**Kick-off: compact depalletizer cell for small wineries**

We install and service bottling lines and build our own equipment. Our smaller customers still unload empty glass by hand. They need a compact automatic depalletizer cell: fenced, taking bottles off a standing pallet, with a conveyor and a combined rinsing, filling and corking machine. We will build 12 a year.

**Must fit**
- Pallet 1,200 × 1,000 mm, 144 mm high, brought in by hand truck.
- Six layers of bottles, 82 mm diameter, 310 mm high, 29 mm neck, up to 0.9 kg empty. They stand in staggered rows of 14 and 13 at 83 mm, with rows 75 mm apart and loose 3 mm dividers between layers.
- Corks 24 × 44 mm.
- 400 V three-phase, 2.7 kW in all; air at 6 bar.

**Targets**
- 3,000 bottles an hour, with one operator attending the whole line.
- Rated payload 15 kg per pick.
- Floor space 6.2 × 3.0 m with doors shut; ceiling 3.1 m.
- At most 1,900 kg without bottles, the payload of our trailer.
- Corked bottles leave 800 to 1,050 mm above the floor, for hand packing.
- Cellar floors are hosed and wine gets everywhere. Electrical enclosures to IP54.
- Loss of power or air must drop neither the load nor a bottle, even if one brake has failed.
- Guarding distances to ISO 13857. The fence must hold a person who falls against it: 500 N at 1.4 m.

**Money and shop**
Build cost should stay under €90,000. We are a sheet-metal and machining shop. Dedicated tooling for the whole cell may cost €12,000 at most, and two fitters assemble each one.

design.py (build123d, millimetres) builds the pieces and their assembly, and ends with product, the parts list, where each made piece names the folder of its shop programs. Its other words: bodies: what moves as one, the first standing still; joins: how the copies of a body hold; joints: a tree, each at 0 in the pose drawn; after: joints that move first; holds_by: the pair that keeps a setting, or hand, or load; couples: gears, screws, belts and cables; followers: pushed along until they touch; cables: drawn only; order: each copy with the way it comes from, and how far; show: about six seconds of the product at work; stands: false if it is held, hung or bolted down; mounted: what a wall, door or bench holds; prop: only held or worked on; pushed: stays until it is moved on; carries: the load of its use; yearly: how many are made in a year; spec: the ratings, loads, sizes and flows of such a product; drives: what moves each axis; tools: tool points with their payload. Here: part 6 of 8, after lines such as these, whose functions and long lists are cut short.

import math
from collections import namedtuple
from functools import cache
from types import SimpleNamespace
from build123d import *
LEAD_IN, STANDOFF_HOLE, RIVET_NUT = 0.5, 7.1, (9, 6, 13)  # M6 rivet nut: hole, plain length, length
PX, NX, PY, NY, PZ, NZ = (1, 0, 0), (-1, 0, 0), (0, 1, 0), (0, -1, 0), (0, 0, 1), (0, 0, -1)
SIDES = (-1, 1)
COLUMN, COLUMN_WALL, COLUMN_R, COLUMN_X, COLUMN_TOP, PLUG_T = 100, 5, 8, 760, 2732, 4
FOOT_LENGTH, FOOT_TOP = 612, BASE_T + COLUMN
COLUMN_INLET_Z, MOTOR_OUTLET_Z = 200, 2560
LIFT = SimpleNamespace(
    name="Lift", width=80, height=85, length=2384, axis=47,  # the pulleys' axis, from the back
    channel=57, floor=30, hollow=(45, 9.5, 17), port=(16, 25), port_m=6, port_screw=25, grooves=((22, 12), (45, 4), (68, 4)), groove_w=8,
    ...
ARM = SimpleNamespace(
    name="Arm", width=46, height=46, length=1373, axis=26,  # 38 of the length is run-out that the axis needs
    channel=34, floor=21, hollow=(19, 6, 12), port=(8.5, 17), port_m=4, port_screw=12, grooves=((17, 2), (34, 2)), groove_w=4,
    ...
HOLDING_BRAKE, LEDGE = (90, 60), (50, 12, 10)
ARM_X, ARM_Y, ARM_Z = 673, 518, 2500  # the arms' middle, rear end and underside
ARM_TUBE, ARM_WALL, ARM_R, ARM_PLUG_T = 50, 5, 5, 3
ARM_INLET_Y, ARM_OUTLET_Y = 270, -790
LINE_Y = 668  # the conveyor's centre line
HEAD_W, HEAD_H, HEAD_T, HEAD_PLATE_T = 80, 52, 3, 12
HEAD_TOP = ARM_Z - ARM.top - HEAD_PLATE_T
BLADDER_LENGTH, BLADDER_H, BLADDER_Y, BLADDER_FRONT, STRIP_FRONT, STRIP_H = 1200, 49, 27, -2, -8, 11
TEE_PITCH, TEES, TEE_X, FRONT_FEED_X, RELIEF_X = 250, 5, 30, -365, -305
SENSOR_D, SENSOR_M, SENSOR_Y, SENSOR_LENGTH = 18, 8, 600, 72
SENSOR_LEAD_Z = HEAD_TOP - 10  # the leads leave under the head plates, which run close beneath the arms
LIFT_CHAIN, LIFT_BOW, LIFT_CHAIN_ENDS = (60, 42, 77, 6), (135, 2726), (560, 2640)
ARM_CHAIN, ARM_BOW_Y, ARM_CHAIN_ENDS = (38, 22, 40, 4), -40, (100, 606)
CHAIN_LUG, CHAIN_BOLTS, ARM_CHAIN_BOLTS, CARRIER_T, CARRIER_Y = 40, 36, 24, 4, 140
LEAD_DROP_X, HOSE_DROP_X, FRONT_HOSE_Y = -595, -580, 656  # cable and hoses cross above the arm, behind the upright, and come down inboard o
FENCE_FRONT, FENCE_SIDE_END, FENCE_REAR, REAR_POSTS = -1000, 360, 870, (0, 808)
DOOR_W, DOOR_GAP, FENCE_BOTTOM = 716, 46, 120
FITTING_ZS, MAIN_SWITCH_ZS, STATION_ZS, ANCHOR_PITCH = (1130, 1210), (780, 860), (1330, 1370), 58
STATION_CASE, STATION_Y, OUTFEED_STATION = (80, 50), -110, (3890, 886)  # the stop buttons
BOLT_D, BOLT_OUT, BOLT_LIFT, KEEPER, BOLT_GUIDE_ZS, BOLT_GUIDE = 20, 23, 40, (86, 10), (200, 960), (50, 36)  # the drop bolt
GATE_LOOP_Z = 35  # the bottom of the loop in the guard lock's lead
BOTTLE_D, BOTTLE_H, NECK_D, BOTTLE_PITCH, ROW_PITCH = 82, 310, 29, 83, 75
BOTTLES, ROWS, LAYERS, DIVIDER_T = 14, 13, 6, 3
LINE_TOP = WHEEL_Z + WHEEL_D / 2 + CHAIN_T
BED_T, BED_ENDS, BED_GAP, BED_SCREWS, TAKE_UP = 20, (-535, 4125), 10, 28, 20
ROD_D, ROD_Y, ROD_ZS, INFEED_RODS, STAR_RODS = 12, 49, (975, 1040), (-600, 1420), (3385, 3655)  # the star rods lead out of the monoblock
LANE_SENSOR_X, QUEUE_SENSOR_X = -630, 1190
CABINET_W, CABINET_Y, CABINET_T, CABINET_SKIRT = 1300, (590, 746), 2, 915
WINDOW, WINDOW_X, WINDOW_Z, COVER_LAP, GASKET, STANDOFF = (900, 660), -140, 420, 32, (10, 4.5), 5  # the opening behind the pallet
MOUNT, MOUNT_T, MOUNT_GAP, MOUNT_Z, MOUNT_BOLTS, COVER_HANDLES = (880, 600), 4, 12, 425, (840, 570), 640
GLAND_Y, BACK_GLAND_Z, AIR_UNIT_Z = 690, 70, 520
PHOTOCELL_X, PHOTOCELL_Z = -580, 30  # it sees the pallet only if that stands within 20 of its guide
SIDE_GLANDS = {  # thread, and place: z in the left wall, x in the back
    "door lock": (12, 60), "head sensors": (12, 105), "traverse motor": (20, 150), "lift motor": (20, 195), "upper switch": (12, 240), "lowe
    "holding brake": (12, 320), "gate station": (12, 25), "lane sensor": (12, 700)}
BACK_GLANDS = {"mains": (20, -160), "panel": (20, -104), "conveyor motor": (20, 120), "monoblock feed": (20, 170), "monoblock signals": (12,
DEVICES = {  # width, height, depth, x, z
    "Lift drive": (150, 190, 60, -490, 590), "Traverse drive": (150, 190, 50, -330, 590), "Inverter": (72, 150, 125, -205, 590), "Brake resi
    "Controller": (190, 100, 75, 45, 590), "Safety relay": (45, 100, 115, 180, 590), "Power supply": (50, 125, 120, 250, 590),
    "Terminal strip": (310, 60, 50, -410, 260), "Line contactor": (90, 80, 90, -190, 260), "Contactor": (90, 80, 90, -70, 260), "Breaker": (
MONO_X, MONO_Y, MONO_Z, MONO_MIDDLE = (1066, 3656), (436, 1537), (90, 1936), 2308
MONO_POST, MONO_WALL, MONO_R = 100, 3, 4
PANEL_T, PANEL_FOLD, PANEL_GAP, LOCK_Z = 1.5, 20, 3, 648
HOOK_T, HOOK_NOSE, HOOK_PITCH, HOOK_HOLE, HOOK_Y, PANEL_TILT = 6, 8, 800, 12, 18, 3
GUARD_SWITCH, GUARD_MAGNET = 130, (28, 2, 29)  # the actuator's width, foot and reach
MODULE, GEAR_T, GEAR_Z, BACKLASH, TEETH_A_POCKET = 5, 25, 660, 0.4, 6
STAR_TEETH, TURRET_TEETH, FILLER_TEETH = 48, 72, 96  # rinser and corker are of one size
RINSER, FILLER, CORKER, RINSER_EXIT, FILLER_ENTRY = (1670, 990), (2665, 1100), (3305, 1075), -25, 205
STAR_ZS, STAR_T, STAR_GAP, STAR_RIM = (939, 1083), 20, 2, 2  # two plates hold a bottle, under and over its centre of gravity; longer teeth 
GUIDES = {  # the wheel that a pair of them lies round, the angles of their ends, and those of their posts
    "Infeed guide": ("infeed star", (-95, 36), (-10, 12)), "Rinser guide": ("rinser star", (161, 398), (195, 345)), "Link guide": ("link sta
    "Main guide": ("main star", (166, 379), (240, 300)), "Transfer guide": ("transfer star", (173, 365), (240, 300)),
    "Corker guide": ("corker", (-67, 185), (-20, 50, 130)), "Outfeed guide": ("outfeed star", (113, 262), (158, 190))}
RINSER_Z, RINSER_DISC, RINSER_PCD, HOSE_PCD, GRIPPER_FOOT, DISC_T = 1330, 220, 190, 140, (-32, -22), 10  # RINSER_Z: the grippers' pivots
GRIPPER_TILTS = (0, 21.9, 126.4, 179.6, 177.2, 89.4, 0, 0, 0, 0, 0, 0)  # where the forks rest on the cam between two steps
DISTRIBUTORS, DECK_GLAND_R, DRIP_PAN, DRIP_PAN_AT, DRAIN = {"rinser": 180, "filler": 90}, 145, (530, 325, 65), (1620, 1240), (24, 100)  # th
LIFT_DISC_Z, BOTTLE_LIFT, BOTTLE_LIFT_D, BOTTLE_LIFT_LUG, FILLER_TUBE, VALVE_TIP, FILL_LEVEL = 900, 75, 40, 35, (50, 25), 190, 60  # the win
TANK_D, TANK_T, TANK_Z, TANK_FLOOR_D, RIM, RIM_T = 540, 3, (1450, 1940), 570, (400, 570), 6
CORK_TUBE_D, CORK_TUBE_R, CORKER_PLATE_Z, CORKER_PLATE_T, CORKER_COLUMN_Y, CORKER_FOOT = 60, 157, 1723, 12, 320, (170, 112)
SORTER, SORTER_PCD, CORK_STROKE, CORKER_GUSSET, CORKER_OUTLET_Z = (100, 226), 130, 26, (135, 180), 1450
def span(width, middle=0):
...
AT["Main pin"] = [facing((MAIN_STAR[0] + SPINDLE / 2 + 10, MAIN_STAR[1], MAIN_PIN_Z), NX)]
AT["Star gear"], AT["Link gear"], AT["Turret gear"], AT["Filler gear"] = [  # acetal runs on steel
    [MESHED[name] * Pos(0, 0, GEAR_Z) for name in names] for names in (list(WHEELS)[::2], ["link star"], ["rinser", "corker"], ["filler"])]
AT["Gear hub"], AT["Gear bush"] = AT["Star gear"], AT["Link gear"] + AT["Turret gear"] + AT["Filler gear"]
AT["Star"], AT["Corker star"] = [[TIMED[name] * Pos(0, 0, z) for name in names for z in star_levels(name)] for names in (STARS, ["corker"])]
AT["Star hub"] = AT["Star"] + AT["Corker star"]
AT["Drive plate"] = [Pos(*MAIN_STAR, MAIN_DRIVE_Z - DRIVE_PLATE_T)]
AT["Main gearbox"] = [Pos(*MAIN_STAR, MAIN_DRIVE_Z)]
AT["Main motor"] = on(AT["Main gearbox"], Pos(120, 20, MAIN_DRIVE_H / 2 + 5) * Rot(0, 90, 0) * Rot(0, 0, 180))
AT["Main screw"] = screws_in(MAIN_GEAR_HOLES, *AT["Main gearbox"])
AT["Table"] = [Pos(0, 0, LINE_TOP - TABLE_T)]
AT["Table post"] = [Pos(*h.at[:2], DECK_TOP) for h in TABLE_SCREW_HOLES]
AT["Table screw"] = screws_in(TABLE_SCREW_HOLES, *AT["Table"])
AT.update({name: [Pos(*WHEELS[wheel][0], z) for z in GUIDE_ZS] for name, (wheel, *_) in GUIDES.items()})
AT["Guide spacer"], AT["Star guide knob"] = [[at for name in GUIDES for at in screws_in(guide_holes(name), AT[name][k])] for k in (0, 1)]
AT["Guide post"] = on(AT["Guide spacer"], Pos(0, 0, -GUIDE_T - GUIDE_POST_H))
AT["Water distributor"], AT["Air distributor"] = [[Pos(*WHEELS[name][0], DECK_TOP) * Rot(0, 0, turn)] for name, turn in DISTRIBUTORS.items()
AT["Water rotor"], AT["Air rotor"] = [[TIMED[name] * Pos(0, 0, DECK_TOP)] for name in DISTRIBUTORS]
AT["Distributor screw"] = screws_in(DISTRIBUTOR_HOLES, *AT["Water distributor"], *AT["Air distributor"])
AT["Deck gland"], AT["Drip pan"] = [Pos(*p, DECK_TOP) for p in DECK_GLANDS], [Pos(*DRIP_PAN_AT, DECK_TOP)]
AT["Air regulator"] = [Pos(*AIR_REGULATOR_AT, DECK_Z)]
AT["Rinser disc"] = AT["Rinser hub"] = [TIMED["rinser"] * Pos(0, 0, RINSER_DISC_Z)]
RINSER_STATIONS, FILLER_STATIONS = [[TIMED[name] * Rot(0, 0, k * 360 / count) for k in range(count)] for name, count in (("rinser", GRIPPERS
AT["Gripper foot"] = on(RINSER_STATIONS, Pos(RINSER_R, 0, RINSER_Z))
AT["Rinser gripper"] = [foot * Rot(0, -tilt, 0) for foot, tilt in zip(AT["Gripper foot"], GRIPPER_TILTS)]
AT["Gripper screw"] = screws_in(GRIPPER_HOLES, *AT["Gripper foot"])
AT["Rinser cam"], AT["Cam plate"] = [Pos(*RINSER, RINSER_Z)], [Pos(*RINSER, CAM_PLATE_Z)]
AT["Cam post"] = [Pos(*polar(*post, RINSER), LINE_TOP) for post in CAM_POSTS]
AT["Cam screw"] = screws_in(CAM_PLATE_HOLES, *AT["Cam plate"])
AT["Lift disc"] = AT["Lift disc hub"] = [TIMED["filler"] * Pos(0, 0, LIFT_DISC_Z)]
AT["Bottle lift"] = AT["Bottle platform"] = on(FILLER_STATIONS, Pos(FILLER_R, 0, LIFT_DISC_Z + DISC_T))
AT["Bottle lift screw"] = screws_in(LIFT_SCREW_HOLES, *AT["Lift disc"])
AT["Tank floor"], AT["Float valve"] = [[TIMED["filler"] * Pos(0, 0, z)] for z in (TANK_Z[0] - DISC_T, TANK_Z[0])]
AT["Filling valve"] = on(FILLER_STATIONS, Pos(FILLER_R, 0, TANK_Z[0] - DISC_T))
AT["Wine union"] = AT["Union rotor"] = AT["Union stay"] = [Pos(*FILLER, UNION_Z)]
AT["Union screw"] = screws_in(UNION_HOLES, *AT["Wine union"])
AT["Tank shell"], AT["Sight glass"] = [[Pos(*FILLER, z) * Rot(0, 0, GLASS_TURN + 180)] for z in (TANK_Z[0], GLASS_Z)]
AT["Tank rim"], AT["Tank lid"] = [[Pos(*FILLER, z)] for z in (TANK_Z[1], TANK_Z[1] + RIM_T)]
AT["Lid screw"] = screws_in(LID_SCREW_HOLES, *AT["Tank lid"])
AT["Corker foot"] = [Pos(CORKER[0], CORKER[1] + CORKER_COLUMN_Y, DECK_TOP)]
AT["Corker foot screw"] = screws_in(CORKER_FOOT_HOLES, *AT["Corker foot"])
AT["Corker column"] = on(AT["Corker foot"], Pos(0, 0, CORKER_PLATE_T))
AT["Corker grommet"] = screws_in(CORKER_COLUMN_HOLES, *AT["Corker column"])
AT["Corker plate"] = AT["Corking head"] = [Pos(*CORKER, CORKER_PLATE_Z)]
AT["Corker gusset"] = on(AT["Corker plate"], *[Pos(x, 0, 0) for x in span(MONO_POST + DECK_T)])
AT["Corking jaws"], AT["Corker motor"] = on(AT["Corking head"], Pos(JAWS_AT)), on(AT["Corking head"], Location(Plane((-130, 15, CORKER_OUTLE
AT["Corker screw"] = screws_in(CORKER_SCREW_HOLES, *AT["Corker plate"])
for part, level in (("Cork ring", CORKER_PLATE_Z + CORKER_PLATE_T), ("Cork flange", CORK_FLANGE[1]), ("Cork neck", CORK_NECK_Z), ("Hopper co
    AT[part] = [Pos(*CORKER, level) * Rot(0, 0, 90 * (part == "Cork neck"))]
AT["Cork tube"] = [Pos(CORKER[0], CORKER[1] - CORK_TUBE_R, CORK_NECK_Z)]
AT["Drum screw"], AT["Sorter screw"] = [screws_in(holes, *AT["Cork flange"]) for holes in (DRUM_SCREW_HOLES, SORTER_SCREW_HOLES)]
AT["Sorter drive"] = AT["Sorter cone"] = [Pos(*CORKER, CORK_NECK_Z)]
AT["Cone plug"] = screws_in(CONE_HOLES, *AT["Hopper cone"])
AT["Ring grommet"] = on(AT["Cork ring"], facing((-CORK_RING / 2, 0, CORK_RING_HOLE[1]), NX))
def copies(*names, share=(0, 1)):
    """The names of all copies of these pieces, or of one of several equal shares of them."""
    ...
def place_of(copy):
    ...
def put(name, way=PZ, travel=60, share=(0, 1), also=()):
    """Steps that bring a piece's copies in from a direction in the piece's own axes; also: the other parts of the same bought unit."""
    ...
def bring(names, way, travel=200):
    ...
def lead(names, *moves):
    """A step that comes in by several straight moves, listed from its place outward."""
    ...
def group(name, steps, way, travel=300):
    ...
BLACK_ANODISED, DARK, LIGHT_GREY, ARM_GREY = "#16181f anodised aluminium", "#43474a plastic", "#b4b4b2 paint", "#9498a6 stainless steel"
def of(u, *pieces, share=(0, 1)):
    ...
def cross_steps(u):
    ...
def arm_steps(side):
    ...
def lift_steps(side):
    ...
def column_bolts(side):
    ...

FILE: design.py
PORTAL_ORDER = [
    {"put": ["Base plate-1"]}, *put("Pallet stop"), *put("Pallet guide"), *put("Foot beam", PY), *put("Left column"), *put("Right column"), *put("Ledge", NY), *put("Column earth stud"), *put("Foot plug"),
    *put("Beam nut"), *group("top beam", put("Top beam") + put("Beam plate", NZ), PZ), *put("Beam screw"), *put("Column plug"),
    *group("left lift unit", lift_steps(0), NY), *column_bolts(0), *cross_steps(LIFT), *group("right lift unit", lift_steps(1), PX), *column_bolts(1),
    *put("Left bracket", NY), *put("Right bracket", NY), *put("Bracket screw"),
    *group("arms", arm_steps(0) + cross_steps(ARM) + group("right arm", arm_steps(1), PX), NY, 1500), *put("Tongue screw"), *put("Tongue pin", NZ),
    *put("Head plate", NZ), *put("Head plate screw"), *put("Layer sensor"),
    *group("head", put("Head channel") + put("Rear bladder back", NZ, also=["Rear bladder face"]) + put("Front bladder back", NZ, also=["Front bladder face"]) + put("Strip screw") + put("Air tee") + put("Air elbow") + put("Relief valve"), NZ),
    *put("Head screw"), *put("Column grommet"), *put("Arm grommet", travel=40), *put("Lift switch", PX), *put("Arm switch", PX),
    *group("chain carrier", put("Chain carrier") + put("Carrier earth stud"), NX, 60), *put("Carrier screw", share=(0, 2)), *bring(of(LIFT, "chain", "chain foot", "chain head"), NX, 100), *put("Lift chain screw"), *put("Carrier screw", share=(1, 2)),
    *bring(of(ARM, "chain", "chain foot", "chain head"), PX), *put("Arm chain screw", travel=40, share=(0, 2)), *put("Upright", PY, 120), *put("Upright screw"), *put("Upright nut"), *put("Arm chain screw", share=(1, 2))]

ORANGE, RIVET_NUT_THREAD = "#e07818 paint", [thread(6, (0, 0, -RIVET_NUT[1]), (0, 0, -RIVET_NUT[2]))]


def nearest(names, point):
    return min(names, key=lambda copy: math.dist(tuple(place_of(copy).position)[:2], tuple(point)[:2]))


def each_with_nearest(name, partners, kind):
    return [[copy, nearest(partners, place_of(copy).position), kind] for copy in copies(name)]


def gate_steps(side):
    half = (side, 2)
    stiles = STILE_COPIES[2 * side:2 * side + 2]
    return bring(stiles[0], PZ) + bring(copies("Door rail", share=half), PX) + bring(stiles[1], PX) + ([] if side else put("Gate strip", PX))


def gate_body(side):
    return [*(copies("Door switch", "Gate strip"), copies("Door actuator", "Bolt guide"))[side],
            *copies(*STILE_HOLES, "Stile nut", "Door rail", "Stile plug", "Gate hinge leaf", "Door mesh", "Door mesh clip", "Door mesh screw", "Door switch screw", share=(side, 2))]


LOAD_ORDER = put("Pallet", NY, 1200) + [step for k in range(LAYERS) for step in put("Bottle layer", NY, 1200, (k, LAYERS)) + (put("Divider", NY, 1200, (k, LAYERS - 1)) if k < LAYERS - 1 else [])]
CLOSING_POST = "Fence post-3"
FENCE_ORDER = [
    *put("Post foot"), *bring([post for post in POST_COPIES if post != CLOSING_POST], PZ), *group("closing post", bring(CLOSING_POST, PZ) + put("Closing strip", NX), PZ),
    *put("Fence earth stud"), *group("left gate", gate_steps(0), NY), *group("right gate", gate_steps(1), NY), *put("Gate hinge", NY, also=["Gate hinge leaf"]),
    *put("Bolt socket", travel=45), *lead(copies("Bolt guide", "Drop bolt"), (0, 0, BOLT_LIFT), (0, 100, 0)),
    *put("Post nut", travel=25), *put("Stile nut"), *put("Post plug"), *put("Stile plug"), *[step for mesh in ("Front", "Right", "Left", "Long rear", "Short rear", "Door") for step in put(mesh + " mesh", NY, 30)],
    *put("Mesh clip", travel=25), *put("Door mesh clip"), *put("Mesh screw", travel=25), *put("Door mesh screw"),
    *put("Door switch"), *put("Door actuator"), *put("Door switch screw"), *put("Operator panel"), *put("Main switch"), *put("Gate station"), *put("Panel screw")]

BRUSHED, BLUE = "#cfcfcd brushed stainless steel", "#3c3868 paint"
CABINET_ORDER = group("cabinet", [
    *put("Cabinet back"), *put("Mounting bar", travel=200), *put("Inner earth stud", travel=200), *put("Earth bar"), *put("Cabinet", NY, 200),
    *[step for nut in copies("Standoff") for at in [place_of(nut)] for step in lead(nut, (at * Pos(0, 0, -10 if at.position.Y < GLAND_Y else 10)).position - at.position,
                                                                                    (0, CABINET_Y[0] + 20 - at.position.Y, 0), (WINDOW_X - at.position.X, 0, WINDOW_Z - at.position.Z), (0, -200, 0))],
    *group("control gear", put("Mounting plate") + [step for name in DEVICES for step in put(name)] + put("Device screw"), NY), *put("Mounting screw", travel=200),
    *put("Small gland"), *put("Large gland"), *put("Air unit"), *put("Air unit screw"), *put("Photocell")], PY)
PAST_GUARD_TIE = (-30, 0, 0), (0, 0, -150)
CONVEYOR_ORDER = [
    *group("conveyor", [
        *bring("Infeed side-1", PZ), *bring("Middle side-1", PY), *put("Outfeed front side", PY), *put("Upper tie", PY), *put("Lower tie", PY), *put("Guard tie", PY),
        *bring("Infeed side-2", PY), *bring("Middle side-2", PY), *put("Outfeed rear side", PY), *put("End guard"), *put("Conveyor earth stud"),
        *group("idler", bring("Idler axle-1", PY) + bring("Idler wheel-1", PY), NX, 150), *put("Axle screw"), *put("Splice"), *put("Splice screw"),
        *put("Infeed bracket", PY), *put("Guide bracket", PY), *put("Guide screw")], PZ)[:1], *lead("@conveyor", (0, 0, 150), (5000, 0, 0)),
    *put("Stand screw", travel=300), *[step for nut in copies("Stand nut") for step in lead(nut, (0, 0, -20), (0, -55, 0), (WINDOW_X - place_of(nut).position.X, 0, -80), (0, -150, 0))],
    *put("Return shoe", travel=300), *put("Shoe screw", travel=300), *lead(copies("Flange bearing", "Flange bearing ring"), *PAST_GUARD_TIE), *put("Flange bearing screw"), *lead("Sprocket-1", *PAST_GUARD_TIE),
    *bring(copies("Worm case", "Worm output", "Conveyor motor"), PY), *put("Worm screw"), *[step for bed in copies("Bed") for step in lead(bed, (0, 0, BED_T + 2), (-5000, 0, 0))], *put("Bed screw"), {"put": ["Slat chain-1"], "in_place": "threaded"},
    *put("Belly plate", NZ), *put("Belly screw"), *put("Outfeed station"), *put("Station screw"),
    *group("cabinet cover", put("Cabinet cover") + put("Cover handle") + put("Cover earth stud") + put("Gasket", NZ), NY, 40), *put("Cabinet screw", travel=30)]

TINTED = "#565857 plastic"


def about(wheel, *names):
    """The copies of these pieces that are centred on a wheel's axis."""
    return [copy for copy in copies(*names) if math.dist(tuple(place_of(copy).position)[:2], WHEELS[wheel][0]) < 1]


SPINDLES, GEARS, GEAR_HUBS = [{wheel: about(wheel, *names)[0] for wheel in WHEELS} for names in (
    ("Star spindle", "Main spindle", "Rinser spindle", "Filler spindle"), ("Star gear", "Link gear", "Turret gear", "Filler gear"), ("Gear hub", "Gear bush"))]
CLAMPED = ("Spindle sleeve", "Gear hub", "Gear bush", "Star hub", "Rinser hub", "Lift disc hub", "Water rotor", "Air rotor", "Union rotor")  # each on its spindle
STAR_PLATES = list(zip(copies("Star hub"), copies("Star", "Corker star")))
CARRIED = {"main star": copies("Main output", "Main pin"), "rinser": copies("Rinser disc", "Gripper foot", "Gripper screw"),
           "filler": copies("Tank floor", "Tank shell", "Sight glass", "Tank rim", "Tank lid", "Lid screw", "Filling valve", "Float valve", "Lift disc", "Bottle lift", "Bottle lift screw")}
GRIPPER_NAMES, PLATFORM_NAMES = [f"gripper {k + 1}" for k in range(GRIPPERS)], [f"platform {k + 1}" for k in range(VALVES)]
LOWER_PANELS = copies("Short panel", "Long panel")
PANES = copies("Short pane", "Long pane")
DOOR_NAMES = [f"{side} door {k}" for bay in (0, 2) for side in ("front", "rear") for k in (bay + 1, bay + 2)]
CORNER_POSTS = ["Left corner post-1", "Right corner post-2", "Right corner post-1", "Left corner post-2"]  # front and rear at the infeed, then at the outfeed
CORK_DRUM = ["Cork ring", "Cork flange", "Cork neck", "Cork tube", "Hopper cone", "Hopper"]
FRAME_POSTS = CORNER_POSTS + copies("Middle post")


def rail_welds(name, length, partners):
    """Each end of each copy of a rail, with the nearest of the partners."""
    return [[rail, nearest(partners, (place_of(rail) * Pos(0, 0, z)).position), "weld"] for rail in copies(name) for z in (0, length)]


def long_rail(kind, x, rear):
    return f"{'Short' if x < MONO_MIDDLE else 'Long'} {kind}-{rear + 1}"


MONO_FRAME_ORDER = group("monoblock frame", [
    *bring("Middle post-1", PZ), *[step for name in ("Short sill-1", "Long sill-1", "Short deck rail-1", "Long deck rail-1") for step in bring(name, NY)], *bring(CORNER_POSTS[::2], NY),
    *bring(copies("End sill", "End deck rail", "Drive bearer"), PY), *bring(CORNER_POSTS[1::2], PY),
    *bring(["Short sill-2", "Long sill-2", "Short deck rail-2", "Long deck rail-2"], PY), *bring("Middle post-2", PY), *put("Foot pad", NZ), *put("Drive plate", travel=900), *put("Union stay", travel=900),
    *bring(copies("Deck bearer"), PZ), *bring("End panel-1", NX), *bring("End panel-2", PX),
    *put("Lock tab", NY), *put("Deck", travel=1300), *put("Conveyor pad"), *put("Table post"), *put("Gap plate", NX), *put("Monoblock earth stud"),
    *bring(copies("Short rim", "Long rim", "End rim"), PZ), *put("Drip pan"), *put("Deck gland"), *put("Air regulator", NZ), *put("Pane tab"),
    *[step for rail in ("Front", "Rear", "Left", "Right") for step in put(rail + " top rail", NY)], *bring(copies("Gusset", "Lamp gusset"), PZ),
    *put("Hinge nut"), *put("Foot nut"), *put("Levelling foot", NZ, 150)], PZ)
OUT_FRONT, PAST_POST = (0, -1200, 0), (-300, 0, 0)


def over_spindles(names):
    """Stars, hubs and guides come from above; those beside the tank come in from the front, under its valves."""
    steps = []
    for copy in names:
        at = place_of(copy).position
        beside_tank = math.dist((at.X, at.Y), FILLER) < TANK_FLOOR_D / 2 + pitch_r(STAR_TEETH)
        steps += lead(copy, (0, 0, STAR_TOP + 40 - at.Z), *([PAST_POST] if at.X < FILLER[0] else []), OUT_FRONT) if beside_tank else bring(copy, PZ, 1300)
    return steps


def star_steps(*levels):
    return over_spindles([copy for level in levels for pair in STAR_PLATES for copy in pair if place_of(copy).position.Z == level])


def gripper_steps():
    """Each fork is slid onto the cam."""
    steps = []
    for k, (foot, arm, tilt) in enumerate(zip(AT["Gripper foot"], AT["Rinser gripper"], GRIPPER_TILTS)):
        moves = [(at.position - foot.position) for at in (arm * Pos(-25, 0, 0), foot * (Pos(0, 0, -500) if tilt < 45 else Pos(500, 0, 0)))]
        steps += lead(copies("Gripper foot", "Rinser gripper", share=(k, GRIPPERS)), *moves)
    return steps


def panel_steps(k):
    """It is hooked into the sill, leaning outward, and swung upright."""
    place, name = place_of(LOWER_PANELS[k]), f"lower panel {k + 1}"
    along, out = [(place * Pos(way)).position - place.position for way in (PX, NY)]
    swing = {"at": list((place * Pos(0, PANEL_T, 0)).position), "axis": [round(c) for c in along], "angle": PANEL_TILT}
    return [group(name, bring(LOWER_PANELS[k], PZ) + put("Panel hook", PY, share=(k, len(LOWER_PANELS))), PZ)[0], {**lead("@" + name, (0, 0, HOOK_NOSE + 2), out * 200)[0], "turn": swing}]


def door_steps(k):
    share, place = (k, len(PANES)), DOORS[k][0]
    steps = bring(PANES[k], PZ) + put("Door hinge", NY, share=share, also=["Door hinge leaf"]) + put("Hinge screw", share=share) + put("Handle", NY, share=share)
    steps += put("Guard magnet", share=share) + put("Handle screw", share=share)
    return group(DOOR_NAMES[k], steps, tuple((place * Pos(NY)).position - place.position), 80)


MONO_ORDER = [
    *lead(copies("Main gearbox", "Main output", "Main motor"), (0, 0, 5), (-600, 0, 0), OUT_FRONT),
    *[step for screw in copies("Main screw") for step in lead(screw, (0, 0, 30), (0, math.copysign(60, place_of(screw).position.Y - MAIN_STAR[1]), 0), PAST_POST, OUT_FRONT)],
    *put("Spindle unit", travel=150, also=["Spindle sleeve"]), *put("Unit screw"), *put("Water distributor", also=["Water rotor"]), *put("Air distributor", also=["Air rotor"]), *put("Distributor screw"),
    *group("table", put("Table") + put("Guide post") + put("Cam post"), PZ, 1300), *put("Table screw"),
    *group("filler", [
        *put("Filler spindle"), *put("Tank floor"), *put("Float valve"), *put("Tank shell"), *put("Sight glass", NX), *put("Tank rim"), *put("Filling valve", NZ, 500), *put("Tank lid"), *put("Lid screw"),
        *group("bottle lifts", put("Lift disc") + put("Lift disc hub", NZ) + put("Bottle lift", travel=120, also=["Bottle platform"]) + put("Bottle lift screw"), NZ, 400)], PZ, 1400),
    *group("main gear", bring(GEARS["main star"], PZ) + bring(GEAR_HUBS["main star"], NZ), NZ)[:1], *lead("@main gear", (0, 0, -70), PAST_POST, OUT_FRONT),
    *put("Star spindle", travel=500), *put("Main spindle", travel=900), *lead("Main pin-1", PAST_POST, OUT_FRONT),
    *star_steps(STAR_ZS[0], star_levels("corker")[0]), *over_spindles(copies(*GUIDES, share=(0, 2))), *put("Guide spacer"), *over_spindles(copies(*GUIDES, share=(1, 2))), *put("Star guide knob"),

    *star_steps(star_levels("corker")[1], STAR_ZS[1]), *put("Infeed rod", NX, 2200), *put("Star rod", PX, 900), *put("Front outfeed rod", PX, 400), *put("Rear outfeed rod", PX, 400),
    *[step for knob in copies("Guide knob") for step in lead(knob, (0, 0, 60), (math.copysign(800, place_of(knob).position.X - MONO_MIDDLE), 0, 0))], *put("Lane sensor", PY, 100), *put("Queue sensor", PY), *put("Sensor screw"),
    *group("rinser", put("Cam plate") + put("Rinser cam") + gripper_steps() + put("Rinser disc", NZ, 300) + put("Gripper screw") + put("Rinser hub", NZ, 300) + put("Rinser spindle", NZ, 300), PZ, 1400), *put("Cam screw"),
    *[step for name in WHEELS if name != "main star" for part in (GEARS[name], GEAR_HUBS[name]) for step in lead(part, (0, 0, -70), OUT_FRONT)],
    *lead(copies("Wine union", "Union rotor"), (0, 0, -40), OUT_FRONT), *lead("Union screw-1", (0, 0, -30), OUT_FRONT),
    *group("corker stand", [
        *put("Corker foot"), *put("Corker column"), *put("Corker gusset"), *put("Corker plate"), *put("Corker grommet"), *bring(copies("Corking head", "Corking jaws", "Corker motor"), NZ, 60), *put("Corker screw"),
        *group("cork drum", [step for part in CORK_DRUM for step in put(part)] + put("Sorter drive", travel=450, also=["Sorter cone"]) + put("Sorter screw") + put("Cone plug") + put("Ring grommet"), PZ),
        *[step for screw in copies("Drum screw") for step in lead(screw, (0, 0, 50), (math.copysign(300, place_of(screw).position.X - CORKER[0]), 0, 0))]], PZ, 1400),
    *[step for screw in copies("Corker foot screw") for step in lead(screw, (0, 0, 60), (0, 600, 0))],
    *[step for pane, side in zip(copies("End pane"), SIDES) for step in lead(pane, (side * 60, 0, 0), (0, 0, 1200))], *put("End pane screw"), *put("Switch box", NX), *lead(copies("Switch box screw"), (150, 0, 0), (0, 0, 300)),
    *[step for k in range(len(LOWER_PANELS)) for step in panel_steps(k)], *put("Panel lock"), *[step for k in range(len(PANES)) for step in door_steps(k)], *put("Post screw", travel=20),
    *[step for switch in copies("Guard switch") for step in lead(switch, (0, math.copysign(40, MONO_CENTRE_Y - place_of(switch).position.Y), 0), (0, 0, 300))]]

ROW_Y = LOAD.position.Y + (ROWS - 1) / 2 * ROW_PITCH  # the rear row of the top layer
NECK_GRIP = 38  # how far the necks reach into the head
PICK = AT["Bottle layer"][-1].position.Z + BOTTLE_H - NECK_GRIP - (HEAD_TOP - HEAD_H)
PLACE = LINE_TOP + BOTTLE_H - NECK_GRIP - (HEAD_TOP - HEAD_H)
CLOSED = BLADDER_Y + BLADDER_FRONT - NECK_D / 2 - 1
CARRY, STEP = -60, 360 * TEETH_A_POCKET / STAR_TEETH  # the height at which the head travels, and a step of the main star
SEALED = TANK_Z[0] - DISC_T - VALVE_TIP + FILL_LEVEL - LINE_TOP - BOTTLE_H  # how far a bottle rises to its valve's seal
FILLING = [name for name, place in zip(PLATFORM_NAMES, AT["Bottle lift"]) if place.position.Y > FILLER[1] and place.position.X < FILLER[0] + BOTTLE_D]


def cable(d, *runs, finish="black rubber"):
    """Each run is a body and the corners that it carries; the corners are rounded to three and a half diameters."""
    corners = [(body, Vector(p)) for body, *points in runs for p in points]
    legs = [b - a for (_, a), (_, b) in zip(corners, corners[1:])]
    through = [(*corners[0], legs[0])]
    room = [leg.length * (0.49 if 0 < k < len(legs) - 1 else 0.7) for k, leg in enumerate(legs)]
    for (body, p), before, after, *free in zip(corners[1:], legs, legs[1:], room, room[1:]):
        cut = min(3.5 * d, *free)
        through += [(body, p - before.normalized() * cut, before), (body, p + after.normalized() * cut, after)]
    return {"d": d, "finish": finish, "through": [[body, [round(c, 1) for c in p], [round(c, 3) for c in way.normalized()]] for body, p, way in [*through, (*corners[-1], legs[-1])]]}


def terminal(name, shift=0):
    """From under a unit of the control gear down to its row's duct."""
    _, high, deep, x, z = DEVICES[name]
    y = MOUNT_PLANE.position.Y - MOUNT_T - 20
    return [(x + shift, y, z - high / 2), (x + shift, y, DUCT_ZS[z > MOUNT_Z])]


def out_of_cabinet(name, gland, shift=0):
    """From a unit of the control gear to the outside of its gland, or only to the inside of one in the back."""
    start, place = terminal(name, shift), GLAND_PLACES[gland]
    (_, y, z), inside, outside = start[-1], *[tuple((place * Pos(0, 0, k)).position) for k in (-50, 26)]
    if gland in SIDE_GLANDS:
        return [*start, (inside[0] + 25, y, z), inside, outside]
    return [*start, *([(RISER_X, y, level) for level in DUCT_ZS[::-1]] if z > MOUNT_Z else []), inside]


def behind(gland, z=BACK_GLAND_Z):
    return BACK_GLANDS[gland][1], CABINET_Y[1] + 66, z


def along_conveyor(name, gland, lane, shift=0):
    """Up the cabinet's back and on along the conveyor's rear side."""
    return [*out_of_cabinet(name, gland, shift), behind(gland), behind(gland, SIDE_RUN_Z), (BACK_GLANDS[gland][1] + 100, SIDE_REAR + lane, SIDE_RUN_Z)]


def wire(d, a, b):
    start, end = terminal(a, 10), terminal(b, -10)
    riser = [(RISER_X, *run[-1][1:]) for run in (start, end)] if start[-1][2] != end[-1][2] else []
    return cable(d, ("frame", *start, *riser, *end[::-1]))


def stud(name, k=0, count=1, out=0):
    return tuple((AT[name][0] * Pos(spaced(count, 22)[k], 0, 5 + out)).position)


def earth(*runs):
    return cable(4, *runs, finish="#7fa82a rubber")


def from_earth_bar(k):
    return stud("Earth bar", k, 4), stud("Earth bar", k, 4, 25 + 8 * k)


def round_bow(radius, middle, first):
    """Corners that lead a cable through half a turn of a chain: (y, z) about its bow's centre."""
    return [polar(radius / math.cos(math.pi / 8), first - 22.5 - 45 * k, middle) for k in range(4)]


def lift_chain(x, z):
    """From a height z, up the back of the left column and through the lift chain, in the lane at x."""
    radius = LIFT_CHAIN[2] - LIFT_CHAIN[1] / 2
    near = LIFT_BOW[0] - radius
    return ("frame", (x, near, max(z, FOOT_TOP + 40)), (x, near, LIFT_CHAIN_ENDS[0])), ("lift bow", *[(x, *p) for p in round_bow(radius, LIFT_BOW, 180)]), ("lift", (x, LIFT_BOW[0] + radius, ARM_Z + ARM_TUBE + 12))


def to_lift_chain(name, gland, x):
    z = SIDE_GLANDS[gland][1]
    return ("frame", *out_of_cabinet(name, gland), (x, GLAND_Y, z)), *lift_chain(x, z)


def from_valve(k, x):
    """Out to the lane at x behind the lowered arm's end, one hose above the other, and then forward beside the arm."""
    outlet = (AT["Air unit"][0] * Pos(45, 0, AIR_OUTLETS[k])).position
    turn = outlet + Vector(NY) * 50
    return ("frame", outlet, turn, (x, turn.Y, AIR_UNIT_Z + span(30)[k]), (x, GLAND_Y - 160, AIR_UNIT_Z - 60)), *lift_chain(x, AIR_UNIT_Z - 140)


def arm_chain(from_x, x):
    """Round the chain carrier and through the arm chain, in the lane at x."""
    radius, middle = ARM_CHAIN[2] - ARM_CHAIN[1] / 2, ARM_Z + ARM_TUBE + ARM_CHAIN[2]
    return ("lift", (from_x, CARRIER_BACK + 30, middle - radius), (x, CARRIER_BACK + 30, middle - radius), (x, ARM_CHAIN_ENDS[0], middle - radius)), ("traverse bow", *[(x, *p) for p in round_bow(radius, (ARM_BOW_Y, middle), -90)])


def to_bladder(from_x, x, y, feed):
    """Through the arm chain in the lane at x, across above the arm at y, and down to a bladder's last fitting."""
    return *arm_chain(from_x, x), ("traverse", (x, y, CHAIN_TOP), (HOSE_DROP_X, y, CHAIN_TOP), (HOSE_DROP_X, feed[1], HOSE_Z), (*feed, HOSE_Z))


def chain_runs(u, size, leg, carrier, slide):
    """A cable chain from each end bracket to its bow: flat bands as thick as the chain. One grows by what the other shrinks."""
    w, high, radius, _ = size
    runs = []
    for side, bracket, body in zip(SIDES, ("foot", "head"), (carrier, slide)):
        end = AT[f"{u.name} chain {bracket}"][0].position
        for x in spaced(3, (w - high) / 2):
            p = (AT[u.name + " chain"][0] * Pos(x, side * (radius - high / 2), leg + high)).position
            runs.append(cable(high, (body, (p.X, p.Y, end.Z) if u is LIFT else (p.X, end.Y, p.Z)), (slide + " bow", p), finish=DARK))
    return runs


def guard_loop(rear):
    """From the switch box round the corner post and along the inside of a top rail to its first switch, and on to the second."""
    y = lambda inset: MONO_Y[rear] + (-inset if rear else inset)
    z, x, outlet = TOP_RAIL_Z + 8, MONO_X[0] + MONO_POST + 15, GUARD_OUTLETS[rear]
    first, second = [[(end, y(18), z) for end in span(GUARD_SWITCH, sum(bay) / 2)] for bay in BAYS]
    return [cable(5, ("frame", (outlet[0] + 16, *outlet[1:]), (x, *outlet[1:]), (x, y(45), z), (x + 40, y(18), z), first[0]), finish=GREY_CABLE), cable(5, ("frame", first[1], second[0]), finish=GREY_CABLE)]


def sensor_lead(x, z):
    """From a height z up into the back of a sensor on the conveyor."""
    return (x, SIDE_REAR + 55, z), (x, SIDE_REAR + 55, ROD_ZS[0]), (x, SIDE_REAR + 36, ROD_ZS[0])


def from_switch_box(k, z, end):
    """From one of its inlets along the conveyor's rear side."""
    x, y, level = BOX_INLETS[k]
    return (x, y - 20, level), (x, y - 50, level), (x, SIDE_REAR + 14, z), (end, SIDE_REAR + 14, z)


def under_frame(k, end):
    """From one of the switch box's outlets along under the monoblock."""
    x, y, z = BOX_OUTLETS[k]
    return (x, y, z - 20), (x, y, UNDER_Z), (end, y, UNDER_Z)


def up_corker_column(k, lane):
    return (*under_frame(k, CORKER[0]), *[(CORKER[0], CORKER[1] + CORKER_COLUMN_Y + lane, z) for z in (UNDER_Z, CORKER_OUTLET_Z)])


def from_rear(x):
    return (x, MONO_Y[1] + 60, UNDER_Z), (x, HOSE_Y, UNDER_Z)


def station_hose(wheel, station, outlet, *corners):
    """From a distributor's outlet through corners (radius, z)."""
    return cable(6, (wheel, *[(station * Pos(r, 0, z)).position for r, z in ((outlet[0], DECK_TOP + outlet[2]), *corners)]), finish=HOSE)


def plug(u, ahead=0):
    return tuple((AT[u.name + " motor"][0] * Pos(plug_point(u)) * Pos(0, 0, -ahead)).position)


DUCT_ZS, LANES, CHAIN_TOP, HOSE_Z = (110, 430), [-COLUMN_X + x for x in (-18, -8, 8, 18)], ARM_Z + ARM_TUBE + 2 * ARM_CHAIN[2] - ARM_CHAIN[1] / 2, HEAD_TOP + 25
RISER_X, SIDE_RUN_Z, GREY_CABLE, HOSE = WINDOW_X + MOUNT[0] / 2 + 30, BOX_INLETS[0][2], "#9a9a9a rubber", "#b8bcc0 plastic"
SWITCH_X, AIR_INLET, SERVICES_Y = STILE_XS[1], tuple((AT["Air unit"][0] * Pos(-45, 0, 25)).position), FENCE_REAR + 230
LEFT_SENSOR, RIGHT_SENSOR = [(side * ARM_X, SENSOR_Y, SENSOR_LEAD_Z) for side in SIDES]
(UPPER_SWITCH, LOWER_SWITCH), (REAR_SWITCH, FRONT_SWITCH) = [[tuple(place.position) for place in AT[u.name + " switch"]] for u in (LIFT, ARM)]
MAINS_IN, MAINS_OUT = [tuple((AT["Main switch"][0] * Pos(x, FITTING_PITCH / 2 - 2, 40)).position) for x in span(76)]
CONVEYOR_BOX, MAIN_BOX, CORKER_BOX, SORTER_LEAD, GATE_LEAD, WINE_INLET = [tuple((AT[name][0] * Pos(at)).position) for name, at in (
    ("Conveyor motor", (100, 0, 62)), ("Main motor", (113, 0, 62)), ("Corker motor", (100, 0, 62)), ("Cork ring", (-SORTER[0] / 2, 0, CORK_RING_HOLE[1])),
    ("Gate station", (0, STATION_Y - 1.5 * STATION_CASE[0], 14)), ("Wine union", UNION_INLET))]
BRAKE_LEAD, UNDER_Z, HOSE_Y = tuple(AT["Lift brake"][0].position + Vector(HOLDING_BRAKE[1], HOLDING_BRAKE[0]) / 2), 40, MONO_Y[1] - 95
CABLES = [
    # Lift motor, inside the left column
    cable(10, ("frame", *out_of_cabinet("Lift drive", "lift motor"), (-COLUMN_X, GLAND_Y, COLUMN_INLET_Z), (-COLUMN_X, 0, COLUMN_INLET_Z), (-COLUMN_X, 0, MOTOR_OUTLET_Z), (COLUMN_LEFT - 40, 0, MOTOR_OUTLET_Z),
               (COLUMN_LEFT - 40, -25, plug(LIFT)[2] - 75), (plug(LIFT, 45)[0], -25, plug(LIFT)[2] - 75), (plug(LIFT, 45)[0], -25, plug(LIFT)[2]), plug(LIFT, 45), plug(LIFT)), finish=GREY_CABLE),
    # Traverse motor, through the lift chain and inside the left arm
    cable(9, *to_lift_chain("Traverse drive", "traverse motor", LANES[0]),
          ("lift", (LANES[0], ARM_INLET_Y, ARM_MIDDLE), (-ARM_X, ARM_INLET_Y, ARM_MIDDLE), (-ARM_X, ARM_OUTLET_Y, ARM_MIDDLE), (plug(ARM, 110)[0], ARM_OUTLET_Y, ARM_MIDDLE), plug(ARM, 45), plug(ARM)), finish=GREY_CABLE),
    # Light barrier on the head, and both axes' limit switches
    cable(6, *to_lift_chain("Controller", "head sensors", LANES[1]), *arm_chain(LANES[1], -ARM_X),
          ("traverse", (-ARM_X, LINE_Y, CHAIN_TOP), (LEAD_DROP_X, LINE_Y, CHAIN_TOP), (LEAD_DROP_X, SENSOR_Y, SENSOR_LEAD_Z), LEFT_SENSOR)),
    cable(4, ("traverse", LEFT_SENSOR, *[(side * (ARM_X - ARM_TUBE / 2), LINE_Y - HEAD_W / 2 - 2, SENSOR_LEAD_Z) for side in SIDES], RIGHT_SENSOR), finish=GREY_CABLE),
    cable(4, ("lift", (LANES[1], CARRIER_BACK + 30, ARM_MIDDLE + 36), (LANES[1], CARRIER_BACK + 30, REAR_SWITCH[2]), (REAR_SWITCH[0] - 4, REAR_SWITCH[1] - 70, REAR_SWITCH[2]), (REAR_SWITCH[0], REAR_SWITCH[1] - 15, REAR_SWITCH[2]))),
    cable(3, ("lift", (REAR_SWITCH[0], REAR_SWITCH[1] - 15, REAR_SWITCH[2]), (FRONT_SWITCH[0], FRONT_SWITCH[1] + 15, FRONT_SWITCH[2]))),
    cable(4, ("frame", *out_of_cabinet("Controller", "upper switch", -30), (8 - COLUMN_X, GLAND_Y, SIDE_GLANDS["upper switch"][1]), (8 - COLUMN_X, 120, COLUMN_INLET_Z), (8 - COLUMN_X, 8, COLUMN_INLET_Z), (8 - COLUMN_X, 8, MOTOR_OUTLET_Z - 6),
              (COLUMN_LEFT - 18, 4, MOTOR_OUTLET_Z - 6), (COLUMN_LEFT - 6, UPPER_SWITCH[1], MOTOR_OUTLET_Z), (*UPPER_SWITCH[:2], UPPER_SWITCH[2] + 15))),
    cable(4, ("frame", *out_of_cabinet("Controller", "lower switch", -60), *[(COLUMN_LEFT - 10, y, SIDE_GLANDS["lower switch"][1]) for y in (GLAND_Y, LOWER_SWITCH[1])], (*LOWER_SWITCH[:2], LOWER_SWITCH[2] - 15))),
    # Air: the supply, and from the valve to each bladder; the valve's cable
    cable(10, ("frame", (AIR_INLET[0], SERVICES_Y, 5), (AIR_INLET[0], AIR_INLET[1] + 60, 5), (AIR_INLET[0], AIR_INLET[1] + 60, AIR_UNIT_Z), AIR_INLET), finish=HOSE),
    cable(8, *from_valve(0, LANES[3]), *to_bladder(LANES[3], -ARM_X - 9, LINE_Y + BLADDER_Y, (TEE_XS[-1], LINE_Y + BLADDER_Y)), finish=HOSE),
    cable(8, *from_valve(1, LANES[2]), *to_bladder(LANES[2], 9 - ARM_X, FRONT_HOSE_Y, (FRONT_FEED_X, LINE_Y - BLADDER_Y)), finish=HOSE),
    cable(4, ("frame", *out_of_cabinet("Controller", "valve", 30), (AIR_INLET[0] - 30, GLAND_Y, SIDE_GLANDS["valve"][1]), (AIR_INLET[0] - 10, GLAND_Y + 25, AIR_UNIT_Z - 25))),
    # Guard lock, along the foot of the fence and in a hanging loop round the left gate's hinge
    cable(5, ("frame", *out_of_cabinet("Terminal strip", "door lock", -130), (FENCE_LEFT, GLAND_Y, SIDE_GLANDS["door lock"][1]), (FENCE_LEFT, FENCE_FRONT + 60, FENCE_BOTTOM), (DOOR_LEFT - 40, FENCE_FRONT + 60, FENCE_BOTTOM),
              *[(x, FENCE_FRONT + 60, GATE_LOOP_Z) for x in (DOOR_LEFT - 20, STILE_XS[0] + 20)]),
          ("left gate", (STILE_XS[0] + 60, FENCE_FRONT + 24, FENCE_BOTTOM + 25), (SWITCH_X, FENCE_FRONT + 24, FENCE_BOTTOM + 25), (SWITCH_X, FENCE_FRONT + 24, FITTING_ZS[0] - 12))),
    # Operator panel with the stop button, conveyor motor
    cable(10, ("frame", *out_of_cabinet("Terminal strip", "panel", 110), *[(BACK_GLANDS["panel"][1], AT["Operator panel"][0].position.Y + 20, z) for z in (BACK_GLAND_Z, FITTING_ZS[1] + 20)]), finish=GREY_CABLE),  # under the mesh
    cable(9, ("frame", *along_conveyor("Inverter", "conveyor motor", 14), (CONVEYOR_BOX[0] - 110, SIDE_REAR + 14, SIDE_RUN_Z), (CONVEYOR_BOX[0] - 45, *CONVEYOR_BOX[1:]), CONVEYOR_BOX), finish=GREY_CABLE),
    cable(4, ("frame", *terminal("Terminal strip", -60), *[(PHOTOCELL_X, CABINET_Y[0] + 50, z) for z in (DUCT_ZS[0], PHOTOCELL_Z)], (PHOTOCELL_X, CABINET_Y[0] + 11, PHOTOCELL_Z))),
    # Holding brake, the stop button at the gates, the lane sensor
    cable(5, ("frame", *out_of_cabinet("Safety relay", "holding brake"), (BRAKE_LEAD[0] - 25, GLAND_Y, SIDE_GLANDS["holding brake"][1]), (BRAKE_LEAD[0] - 25, CABINET_Y[0], BRAKE_LEAD[2]), BRAKE_LEAD)),
    cable(5, ("frame", *out_of_cabinet("Safety relay", "gate station", 12), *[(x, y, SIDE_GLANDS["gate station"][1]) for x, y in ((FENCE_LEFT, GLAND_Y), (FENCE_LEFT, FENCE_FRONT + 120), (GATE_LEAD[0], FENCE_FRONT + 60))],
              (*GATE_LEAD[:2], FENCE_BOTTOM), GATE_LEAD)),
    cable(4, ("frame", *out_of_cabinet("Controller", "lane sensor", 60), *[(-CABINET_W / 2 - 55, y, SIDE_GLANDS["lane sensor"][1]) for y in (GLAND_Y, SIDE_REAR + 55)], *sensor_lead(LANE_SENSOR_X, CABINET_H))),
    # Mains, through the main switch; the monoblock's feed, its signals and its motor
    cable(12, ("frame", (MAINS_IN[0], SERVICES_Y, 6), (*MAINS_IN[:2], 6), MAINS_IN), finish=GREY_CABLE),
    cable(12, ("frame", *out_of_cabinet("Terminal strip", "mains", 60), (BACK_GLANDS["mains"][1], MAINS_OUT[1], BACK_GLAND_Z), (*MAINS_OUT[:2], BACK_GLAND_Z), MAINS_OUT), finish=GREY_CABLE),
    *[cable(d, ("frame", *along_conveyor(name, gland, lane, 20), (x, SIDE_REAR + lane, z), (x, y - 20, z)), finish=GREY_CABLE)
      for (d, name, gland, lane), (x, y, z) in zip(((6, "Safety relay", "monoblock stops", 44), (6, "Controller", "monoblock signals", 36), (10, "Line contactor", "monoblock feed", 26)), BOX_INLETS)],
    cable(10, ("frame", *under_frame(0, MAIN_BOX[0] + 120), (MAIN_BOX[0] + 120, BOX_OUTLETS[0][1], MAIN_BOX[2] + 60), (*MAIN_BOX[:2], MAIN_BOX[2] + 60), MAIN_BOX), finish=GREY_CABLE),
    # Corker motor and sorter, up the corker's column; the queue sensor and the stop button at the outfeed
    cable(9, ("frame", *up_corker_column(1, -4), (CORKER_BOX[0], CORKER[1] + CORKER_COLUMN_Y - 4, CORKER_OUTLET_Z), CORKER_BOX), finish=GREY_CABLE),
    cable(5, ("frame", *up_corker_column(2, 5), *[(SORTER_LEAD[0] - 140, CORKER[1] + y, z) for y, z in ((CORKER_COLUMN_Y + 5, CORKER_OUTLET_Z), (150, CORKER_OUTLET_Z + 90), (0, CORKER_OUTLET_Z + 90), (0, SORTER_LEAD[2]))], SORTER_LEAD),
          finish=GREY_CABLE),
    cable(4, ("frame", *from_switch_box(3, SIDE_RUN_Z - 14, QUEUE_SENSOR_X - 40), *sensor_lead(QUEUE_SENSOR_X, SIDE_RUN_Z - 14))),
    cable(5, ("frame", *from_switch_box(4, DECK_TOP + 15, OUTFEED_STATION[0] - STATION_CASE[0] / 2))),
    # Water and air come up through the deck to their distributors, and go on to each gripper and each bottle lift; wine; the drain
    *[cable(10, ("frame", *from_rear(x), *[(x, y, DECK_RAIL_Z) for y in (HOSE_Y, y)], (x, y, DECK_TOP + DISTRIBUTOR_INLET[2]), (place * Pos(DISTRIBUTOR_INLET)).position), finish=HOSE)
      for (x, y), place in zip(DECK_GLANDS, AT["Water distributor"] + AT["Air distributor"])],
    *[station_hose("rinser", station, TOP_OUTLET, (TOP_OUTLET[0], RINSER_DISC_Z - 120), (HOSE_PCD / 2, RINSER_DISC_Z - 40), (HOSE_PCD / 2, RINSER_DISC_Z + DISC_T))
      for station in RINSER_STATIONS],
    *[station_hose("filler", station, DISTRIBUTOR_OUTLET, (FILLER_R + BOTTLE_LIFT_INLET[0], DECK_TOP + DISTRIBUTOR_OUTLET[2])) for station in FILLER_STATIONS],
    cable(FILLER_TUBE[1], ("frame", *from_rear(FILLER[0] + 60), (FILLER[0] + 60, HOSE_Y, WINE_INLET[2]), (FILLER[0], WINE_INLET[1] + 100, WINE_INLET[2]), WINE_INLET), finish=HOSE),
    cable(DRAIN[0], ("frame", from_rear(DRAIN_AT[0])[0], (*DRAIN_AT, UNDER_Z), (*DRAIN_AT, DECK_TOP - 40)), finish=HOSE),
    *guard_loop(0), *guard_loop(1),
    # Earth, 6 mm2: cabinet and cover; from the bar on its back to the portal, the arms, the fence, the conveyor and the monoblock
    earth(("frame", *terminal("Terminal strip", -20), stud("Inner earth stud", out=30), stud("Inner earth stud"))),
    earth(("frame", *terminal("Terminal strip", -100), *[(WINDOW_X - 150, CABINET_Y[0] + y, 20) for y in (90, 40)], stud("Cover earth stud", out=30), stud("Cover earth stud"))),
    earth(("frame", *from_earth_bar(0), (40 - COLUMN_X, CABINET_Y[1] + 30, BACK_GLAND_Z), (40 - COLUMN_X, 120, COLUMN_INLET_Z + 90), stud("Column earth stud", 0, 2))),
    earth(("frame", stud("Column earth stud", 1, 2)), *lift_chain(-COLUMN_X, COLUMN_INLET_Z + 160), ("lift", (20 - COLUMN_X, CARRIER_Y + 30, ARM_Z + 40), stud("Carrier earth stud"))),
    earth(("frame", *from_earth_bar(1), (WINDOW_X - 100, CABINET_Y[1] + 38, FENCE_BOTTOM + 60), stud("Fence earth stud", out=30), stud("Fence earth stud"))),
    earth(("frame", *from_earth_bar(2), (WINDOW_X - 189, CABINET_Y[1] + 12, SPLICE_Z), stud("Conveyor earth stud", out=30), stud("Conveyor earth stud"))),
    earth(("frame", *from_earth_bar(3), (WINDOW_X - 167, CABINET_Y[1] + 12, SIDE_RUN_Z), (WINDOW_X, SIDE_REAR + 6, SIDE_RUN_Z - 8), (MONO_X[0] - 70, SIDE_REAR + 6, SIDE_RUN_Z - 8),
           stud("Monoblock earth stud", out=40), stud("Monoblock earth stud"))),
    # The cable chains' straight runs
    *chain_runs(LIFT, LIFT_CHAIN, LIFT_CHAIN_LEGS[0], "frame", "lift"), *chain_runs(ARM, ARM_CHAIN, ARM_CHAIN_LEGS[0], "lift", "traverse"),
    # In the cabinet
    *[wire(7, a, b) for a, b in (("Terminal strip", "Breaker"), ("Breaker", "Line filter"), ("Line filter", "Contactor"), ("Line filter", "Power supply"), ("Contactor", "Lift drive"), ("Contactor", "Traverse drive"),
                                 ("Line filter", "Line contactor"), ("Line contactor", "Inverter"), ("Lift drive", "Brake resistor"))],
    *[wire(4, a, b) for a, b in (("Power supply", "Controller"), ("Power supply", "Safety relay"), ("Safety relay", "Contactor"), ("Safety relay", "Lift drive"), ("Safety relay", "Traverse drive"),
                                 ("Safety relay", "Inverter"), ("Safety relay", "Line contactor"), ("Safety relay", "Terminal strip"), ("Controller", "Safety relay"),
                                 ("Controller", "Lift drive"), ("Lift drive", "Traverse drive"), ("Controller", "Inverter"), ("Controller", "Terminal strip"))]]

product = {
    "name": "Compact automatic depalletizer cell",
    "yearly": 12,
    "pieces": {
        "Base plate": {"folder": "base_plate", "material": "stainless steel 304", "finish": "#77787a stainless steel"},
        "Pallet stop": {"folder": "pallet_stop", "material": "stainless steel 304", "finish": "stainless steel"},
        "Pallet guide": {"folder": "pallet_guide", "material": "stainless steel 304", "finish": "stainless steel"},
        "Foot beam": {"folder": "foot_beam", "material": "stainless steel 304", "finish": "stainless steel"},
        "Left column": {"folder": "left_column", "material": "stainless steel 304", "finish": "stainless steel"},
        "Right column": {"folder": "right_column", "material": "stainless steel 304", "finish": "stainless steel"},
        "Foot plug": {"bought": "tube plug 100 x 100", "material": "HDPE", "finish": DARK},
        "Column plug": {"bought": "tube plug 100 x 100", "material": "HDPE", "finish": DARK},
        "Top beam": {"folder": "top_beam", "material": "stainless steel 304", "finish": "stainless steel"},
        "Beam plate": {"folder": "beam_plate", "material": "stainless steel 304", "finish": "stainless steel"},
        "Beam screw": {"bought": "ISO4762 M6x25", "finish": "stainless steel"},
        "Beam nut": {"bought": "blind rivet nut M6, knurled, flush head, stainless", "material": "stainless steel", "finish": "stainless steel", "threads": RIVET_NUT_THREAD},
        "Ledge": {"folder": "ledge", "material": "stainless steel 304", "finish": "stainless steel"},
        "Column sleeve": {"folder": "column_sleeve", "material": "stainless steel 304", "finish": "stainless steel"},
        "Column bolt": {"bought": "ISO4762 M6x110", "finish": "stainless steel"},
        "Slot nut": {"bought": "T-slot nut M6 with detent ball, stays where it is set", "material": "steel", "finish": "zinc steel", "threads": [thread(6, (0, 0, 0), (0, 0, 6))]},
        "Lift profile": {"folder": "lift_profile", "material": "aluminium 6063-T6", "finish": "aluminium"},
        "Arm profile": {"folder": "arm_profile", "material": "aluminium 6063-T6", "finish": "aluminium"},
        "Lift rail": {"bought": "ball rail guide size 20, 2380 long", "material": "steel", "finish": "steel"},
        "Arm rail": {"bought": "miniature ball rail guide size 15, 1369 long", "material": "steel", "finish": "steel"},

        "Lift ball block": {"bought": "ball rail guide size 20, 2380 long", "material": "steel", "finish": "steel", "grams": 300, "threads": threads(block_holes(LIFT))},
        "Arm ball block": {"bought": "miniature ball rail guide size 15, 1369 long", "material": "steel", "finish": "steel", "grams": 60, "threads": threads(block_holes(ARM))},
        "Lift rail screw": {"bought": "ISO4762 M5x20", "finish": "stainless steel"},
        "Arm rail screw": {"bought": "ISO4762 M3x12", "finish": "stainless steel"},
        "Lift carriage": {"folder": "lift_carriage", "material": "aluminium 6063-T6", "finish": "aluminium"},
        "Arm carriage": {"folder": "arm_carriage", "material": "aluminium 6063-T6", "finish": "aluminium"},
        "Lift block screw": {"bought": "ISO4762 M5x16", "finish": "stainless steel"},
        "Arm block screw": {"bought": "ISO4762 M3x20", "finish": "stainless steel"},
        "Lift belt clamp": {"folder": "lift_belt_clamp", "material": "aluminium 6061-T6", "finish": "aluminium"},
        "Arm belt clamp": {"folder": "arm_belt_clamp", "material": "aluminium 6061-T6", "finish": "aluminium"},
        "Lift belt spacer": {"folder": "lift_belt_spacer", "material": "stainless steel 304", "finish": "stainless steel"},
        "Arm belt spacer": {"folder": "arm_belt_spacer", "material": "stainless steel 304", "finish": "stainless steel"},
        "Lift magnet": {"bought": "MAGNET 6x3"},
        "Arm magnet": {"bought": "MAGNET 6x3"},
        "Lift toothed plate": {"bought": "toothed belt clamp plate AT5", "material": "aluminium", "finish": "blackened steel", "threads": threads(toothed_holes(LIFT))},
        "Arm toothed plate": {"bought": "toothed belt clamp plate AT3", "material": "aluminium", "finish": "blackened steel", "threads": threads(toothed_holes(ARM))},
        "Lift pinch screw": {"bought": "ISO4762 M4x20", "finish": "stainless steel"},
        "Arm pinch screw": {"bought": "ISO4762 M3x14", "finish": "stainless steel"},
        "Lift tension screw": {"bought": "ISO4762 M6x40", "finish": "stainless steel"},
        "Arm tension screw": {"bought": "ISO4762 M3x25", "finish": "stainless steel"},
        "Lift end housing": {"folder": "lift_end_housing", "material": "aluminium 6061-T6", "finish": "aluminium"},
        "Arm end housing": {"folder": "arm_end_housing", "material": "aluminium 6061-T6", "finish": BLACK_ANODISED},
        "Lift housing screw": {"bought": "ISO4762 M6x25", "finish": "stainless steel"},
        "Arm housing screw": {"bought": "ISO4762 M4x12", "finish": "stainless steel"},
        "Lift buffer": {"bought": "buffer block 50 x 22 x 45, polyurethane rubber 70 Shore A, M6", "material": "rubber", "finish": "black rubber", "threads": [thread(LIFT.buffer_m, (0, 0, 0), (0, 0, -LIFT.buffer_stud), True)]},
        "Arm buffer": {"bought": "buffer block 32 x 10 x 20, polyurethane rubber 70 Shore A, M3", "material": "rubber", "finish": "black rubber", "threads": [thread(ARM.buffer_m, (0, 0, 0), (0, 0, -ARM.buffer_stud), True)]},
        "Lift cover": {"folder": "lift_cover", "material": "aluminium 6061-T6", "finish": BLACK_ANODISED},
        "Arm cover": {"folder": "arm_cover", "material": "aluminium 6061-T6", "finish": BLACK_ANODISED},
        "Lift drive cover": {"folder": "lift_drive_cover", "material": "aluminium 6061-T6", "finish": BLACK_ANODISED},
        "Arm drive cover": {"folder": "arm_drive_cover", "material": "aluminium 6061-T6", "finish": BLACK_ANODISED},
        "Lift cover screw": {"bought": "ISO4762 M5x18", "finish": "stainless steel"},
        "Arm cover screw": {"bought": "ISO4762 M3x12", "finish": "stainless steel"},
        "Lift idler shaft": {"folder": "lift_idler_shaft", "material": "steel C45", "finish": "steel"},
        "Arm idler shaft": {"folder": "arm_idler_shaft", "material": "steel C45", "finish": "steel"},
        "Lift drive shaft": {"folder": "lift_drive_shaft", "material": "steel C45", "finish": "steel"},
        "Arm drive shaft": {"folder": "arm_drive_shaft", "material": "steel C45", "finish": "steel"},
        "Lift second shaft": {"folder": "lift_second_shaft", "material": "steel C45", "finish": "steel"},
        "Arm second shaft": {"folder": "arm_second_shaft", "material": "steel C45", "finish": "steel"},
        "Lift key": {"bought": "parallel key DIN 6885 A 8x7x32", "material": "steel", "finish": "steel"},
        "Arm key": {"bought": "parallel key DIN 6885 A 4x4x14", "material": "steel", "finish": "steel"},
        "Lift pulley": {"bought": "toothed pulley AT5, 42 teeth", "material": "aluminium", "finish": "aluminium"},
        "Arm pulley": {"bought": "toothed pulley AT3, 33 teeth", "material": "aluminium", "finish": "aluminium"},
        "Lift inner ring": {"bought": "BEARING 6004"},
        "Arm inner ring": {"bought": "BEARING 6900"},
        "Lift outer ring": {"bought": "BEARING 6004"},
        "Arm outer ring": {"bought": "BEARING 6900"},
        "Lift belt": {"bought": "toothed belt AT5 x 40, polyurethane with steel cords", "material": "TPU", "finish": "#d8bc92 plastic"},
        "Arm belt": {"bought": "toothed belt AT3 x 16, polyurethane with steel cords", "material": "TPU", "finish": "#d8bc92 plastic"},
        "Lift coupling housing": {"folder": "lift_coupling_housing", "material": "aluminium 6061-T6", "finish": "aluminium"},
        "Arm coupling housing": {"folder": "arm_coupling_housing", "material": "aluminium 6061-T6", "finish": "aluminium"},
        "Lift neck screw": {"bought": "ISO4762 M5x16", "finish": "stainless steel"},
        "Arm neck screw": {"bought": "ISO4762 M3x10", "finish": "stainless steel"},
        "Lift gearbox screw": {"bought": "ISO4762 M6x25", "finish": "stainless steel"},
        "Arm gearbox screw": {"bought": "ISO4762 M5x20", "finish": "stainless steel"},
        "Lift motor coupling": {"bought": "rigid clamp coupling 42 x 65, 20/20, 190 N m", "material": "steel", "finish": "steel"},
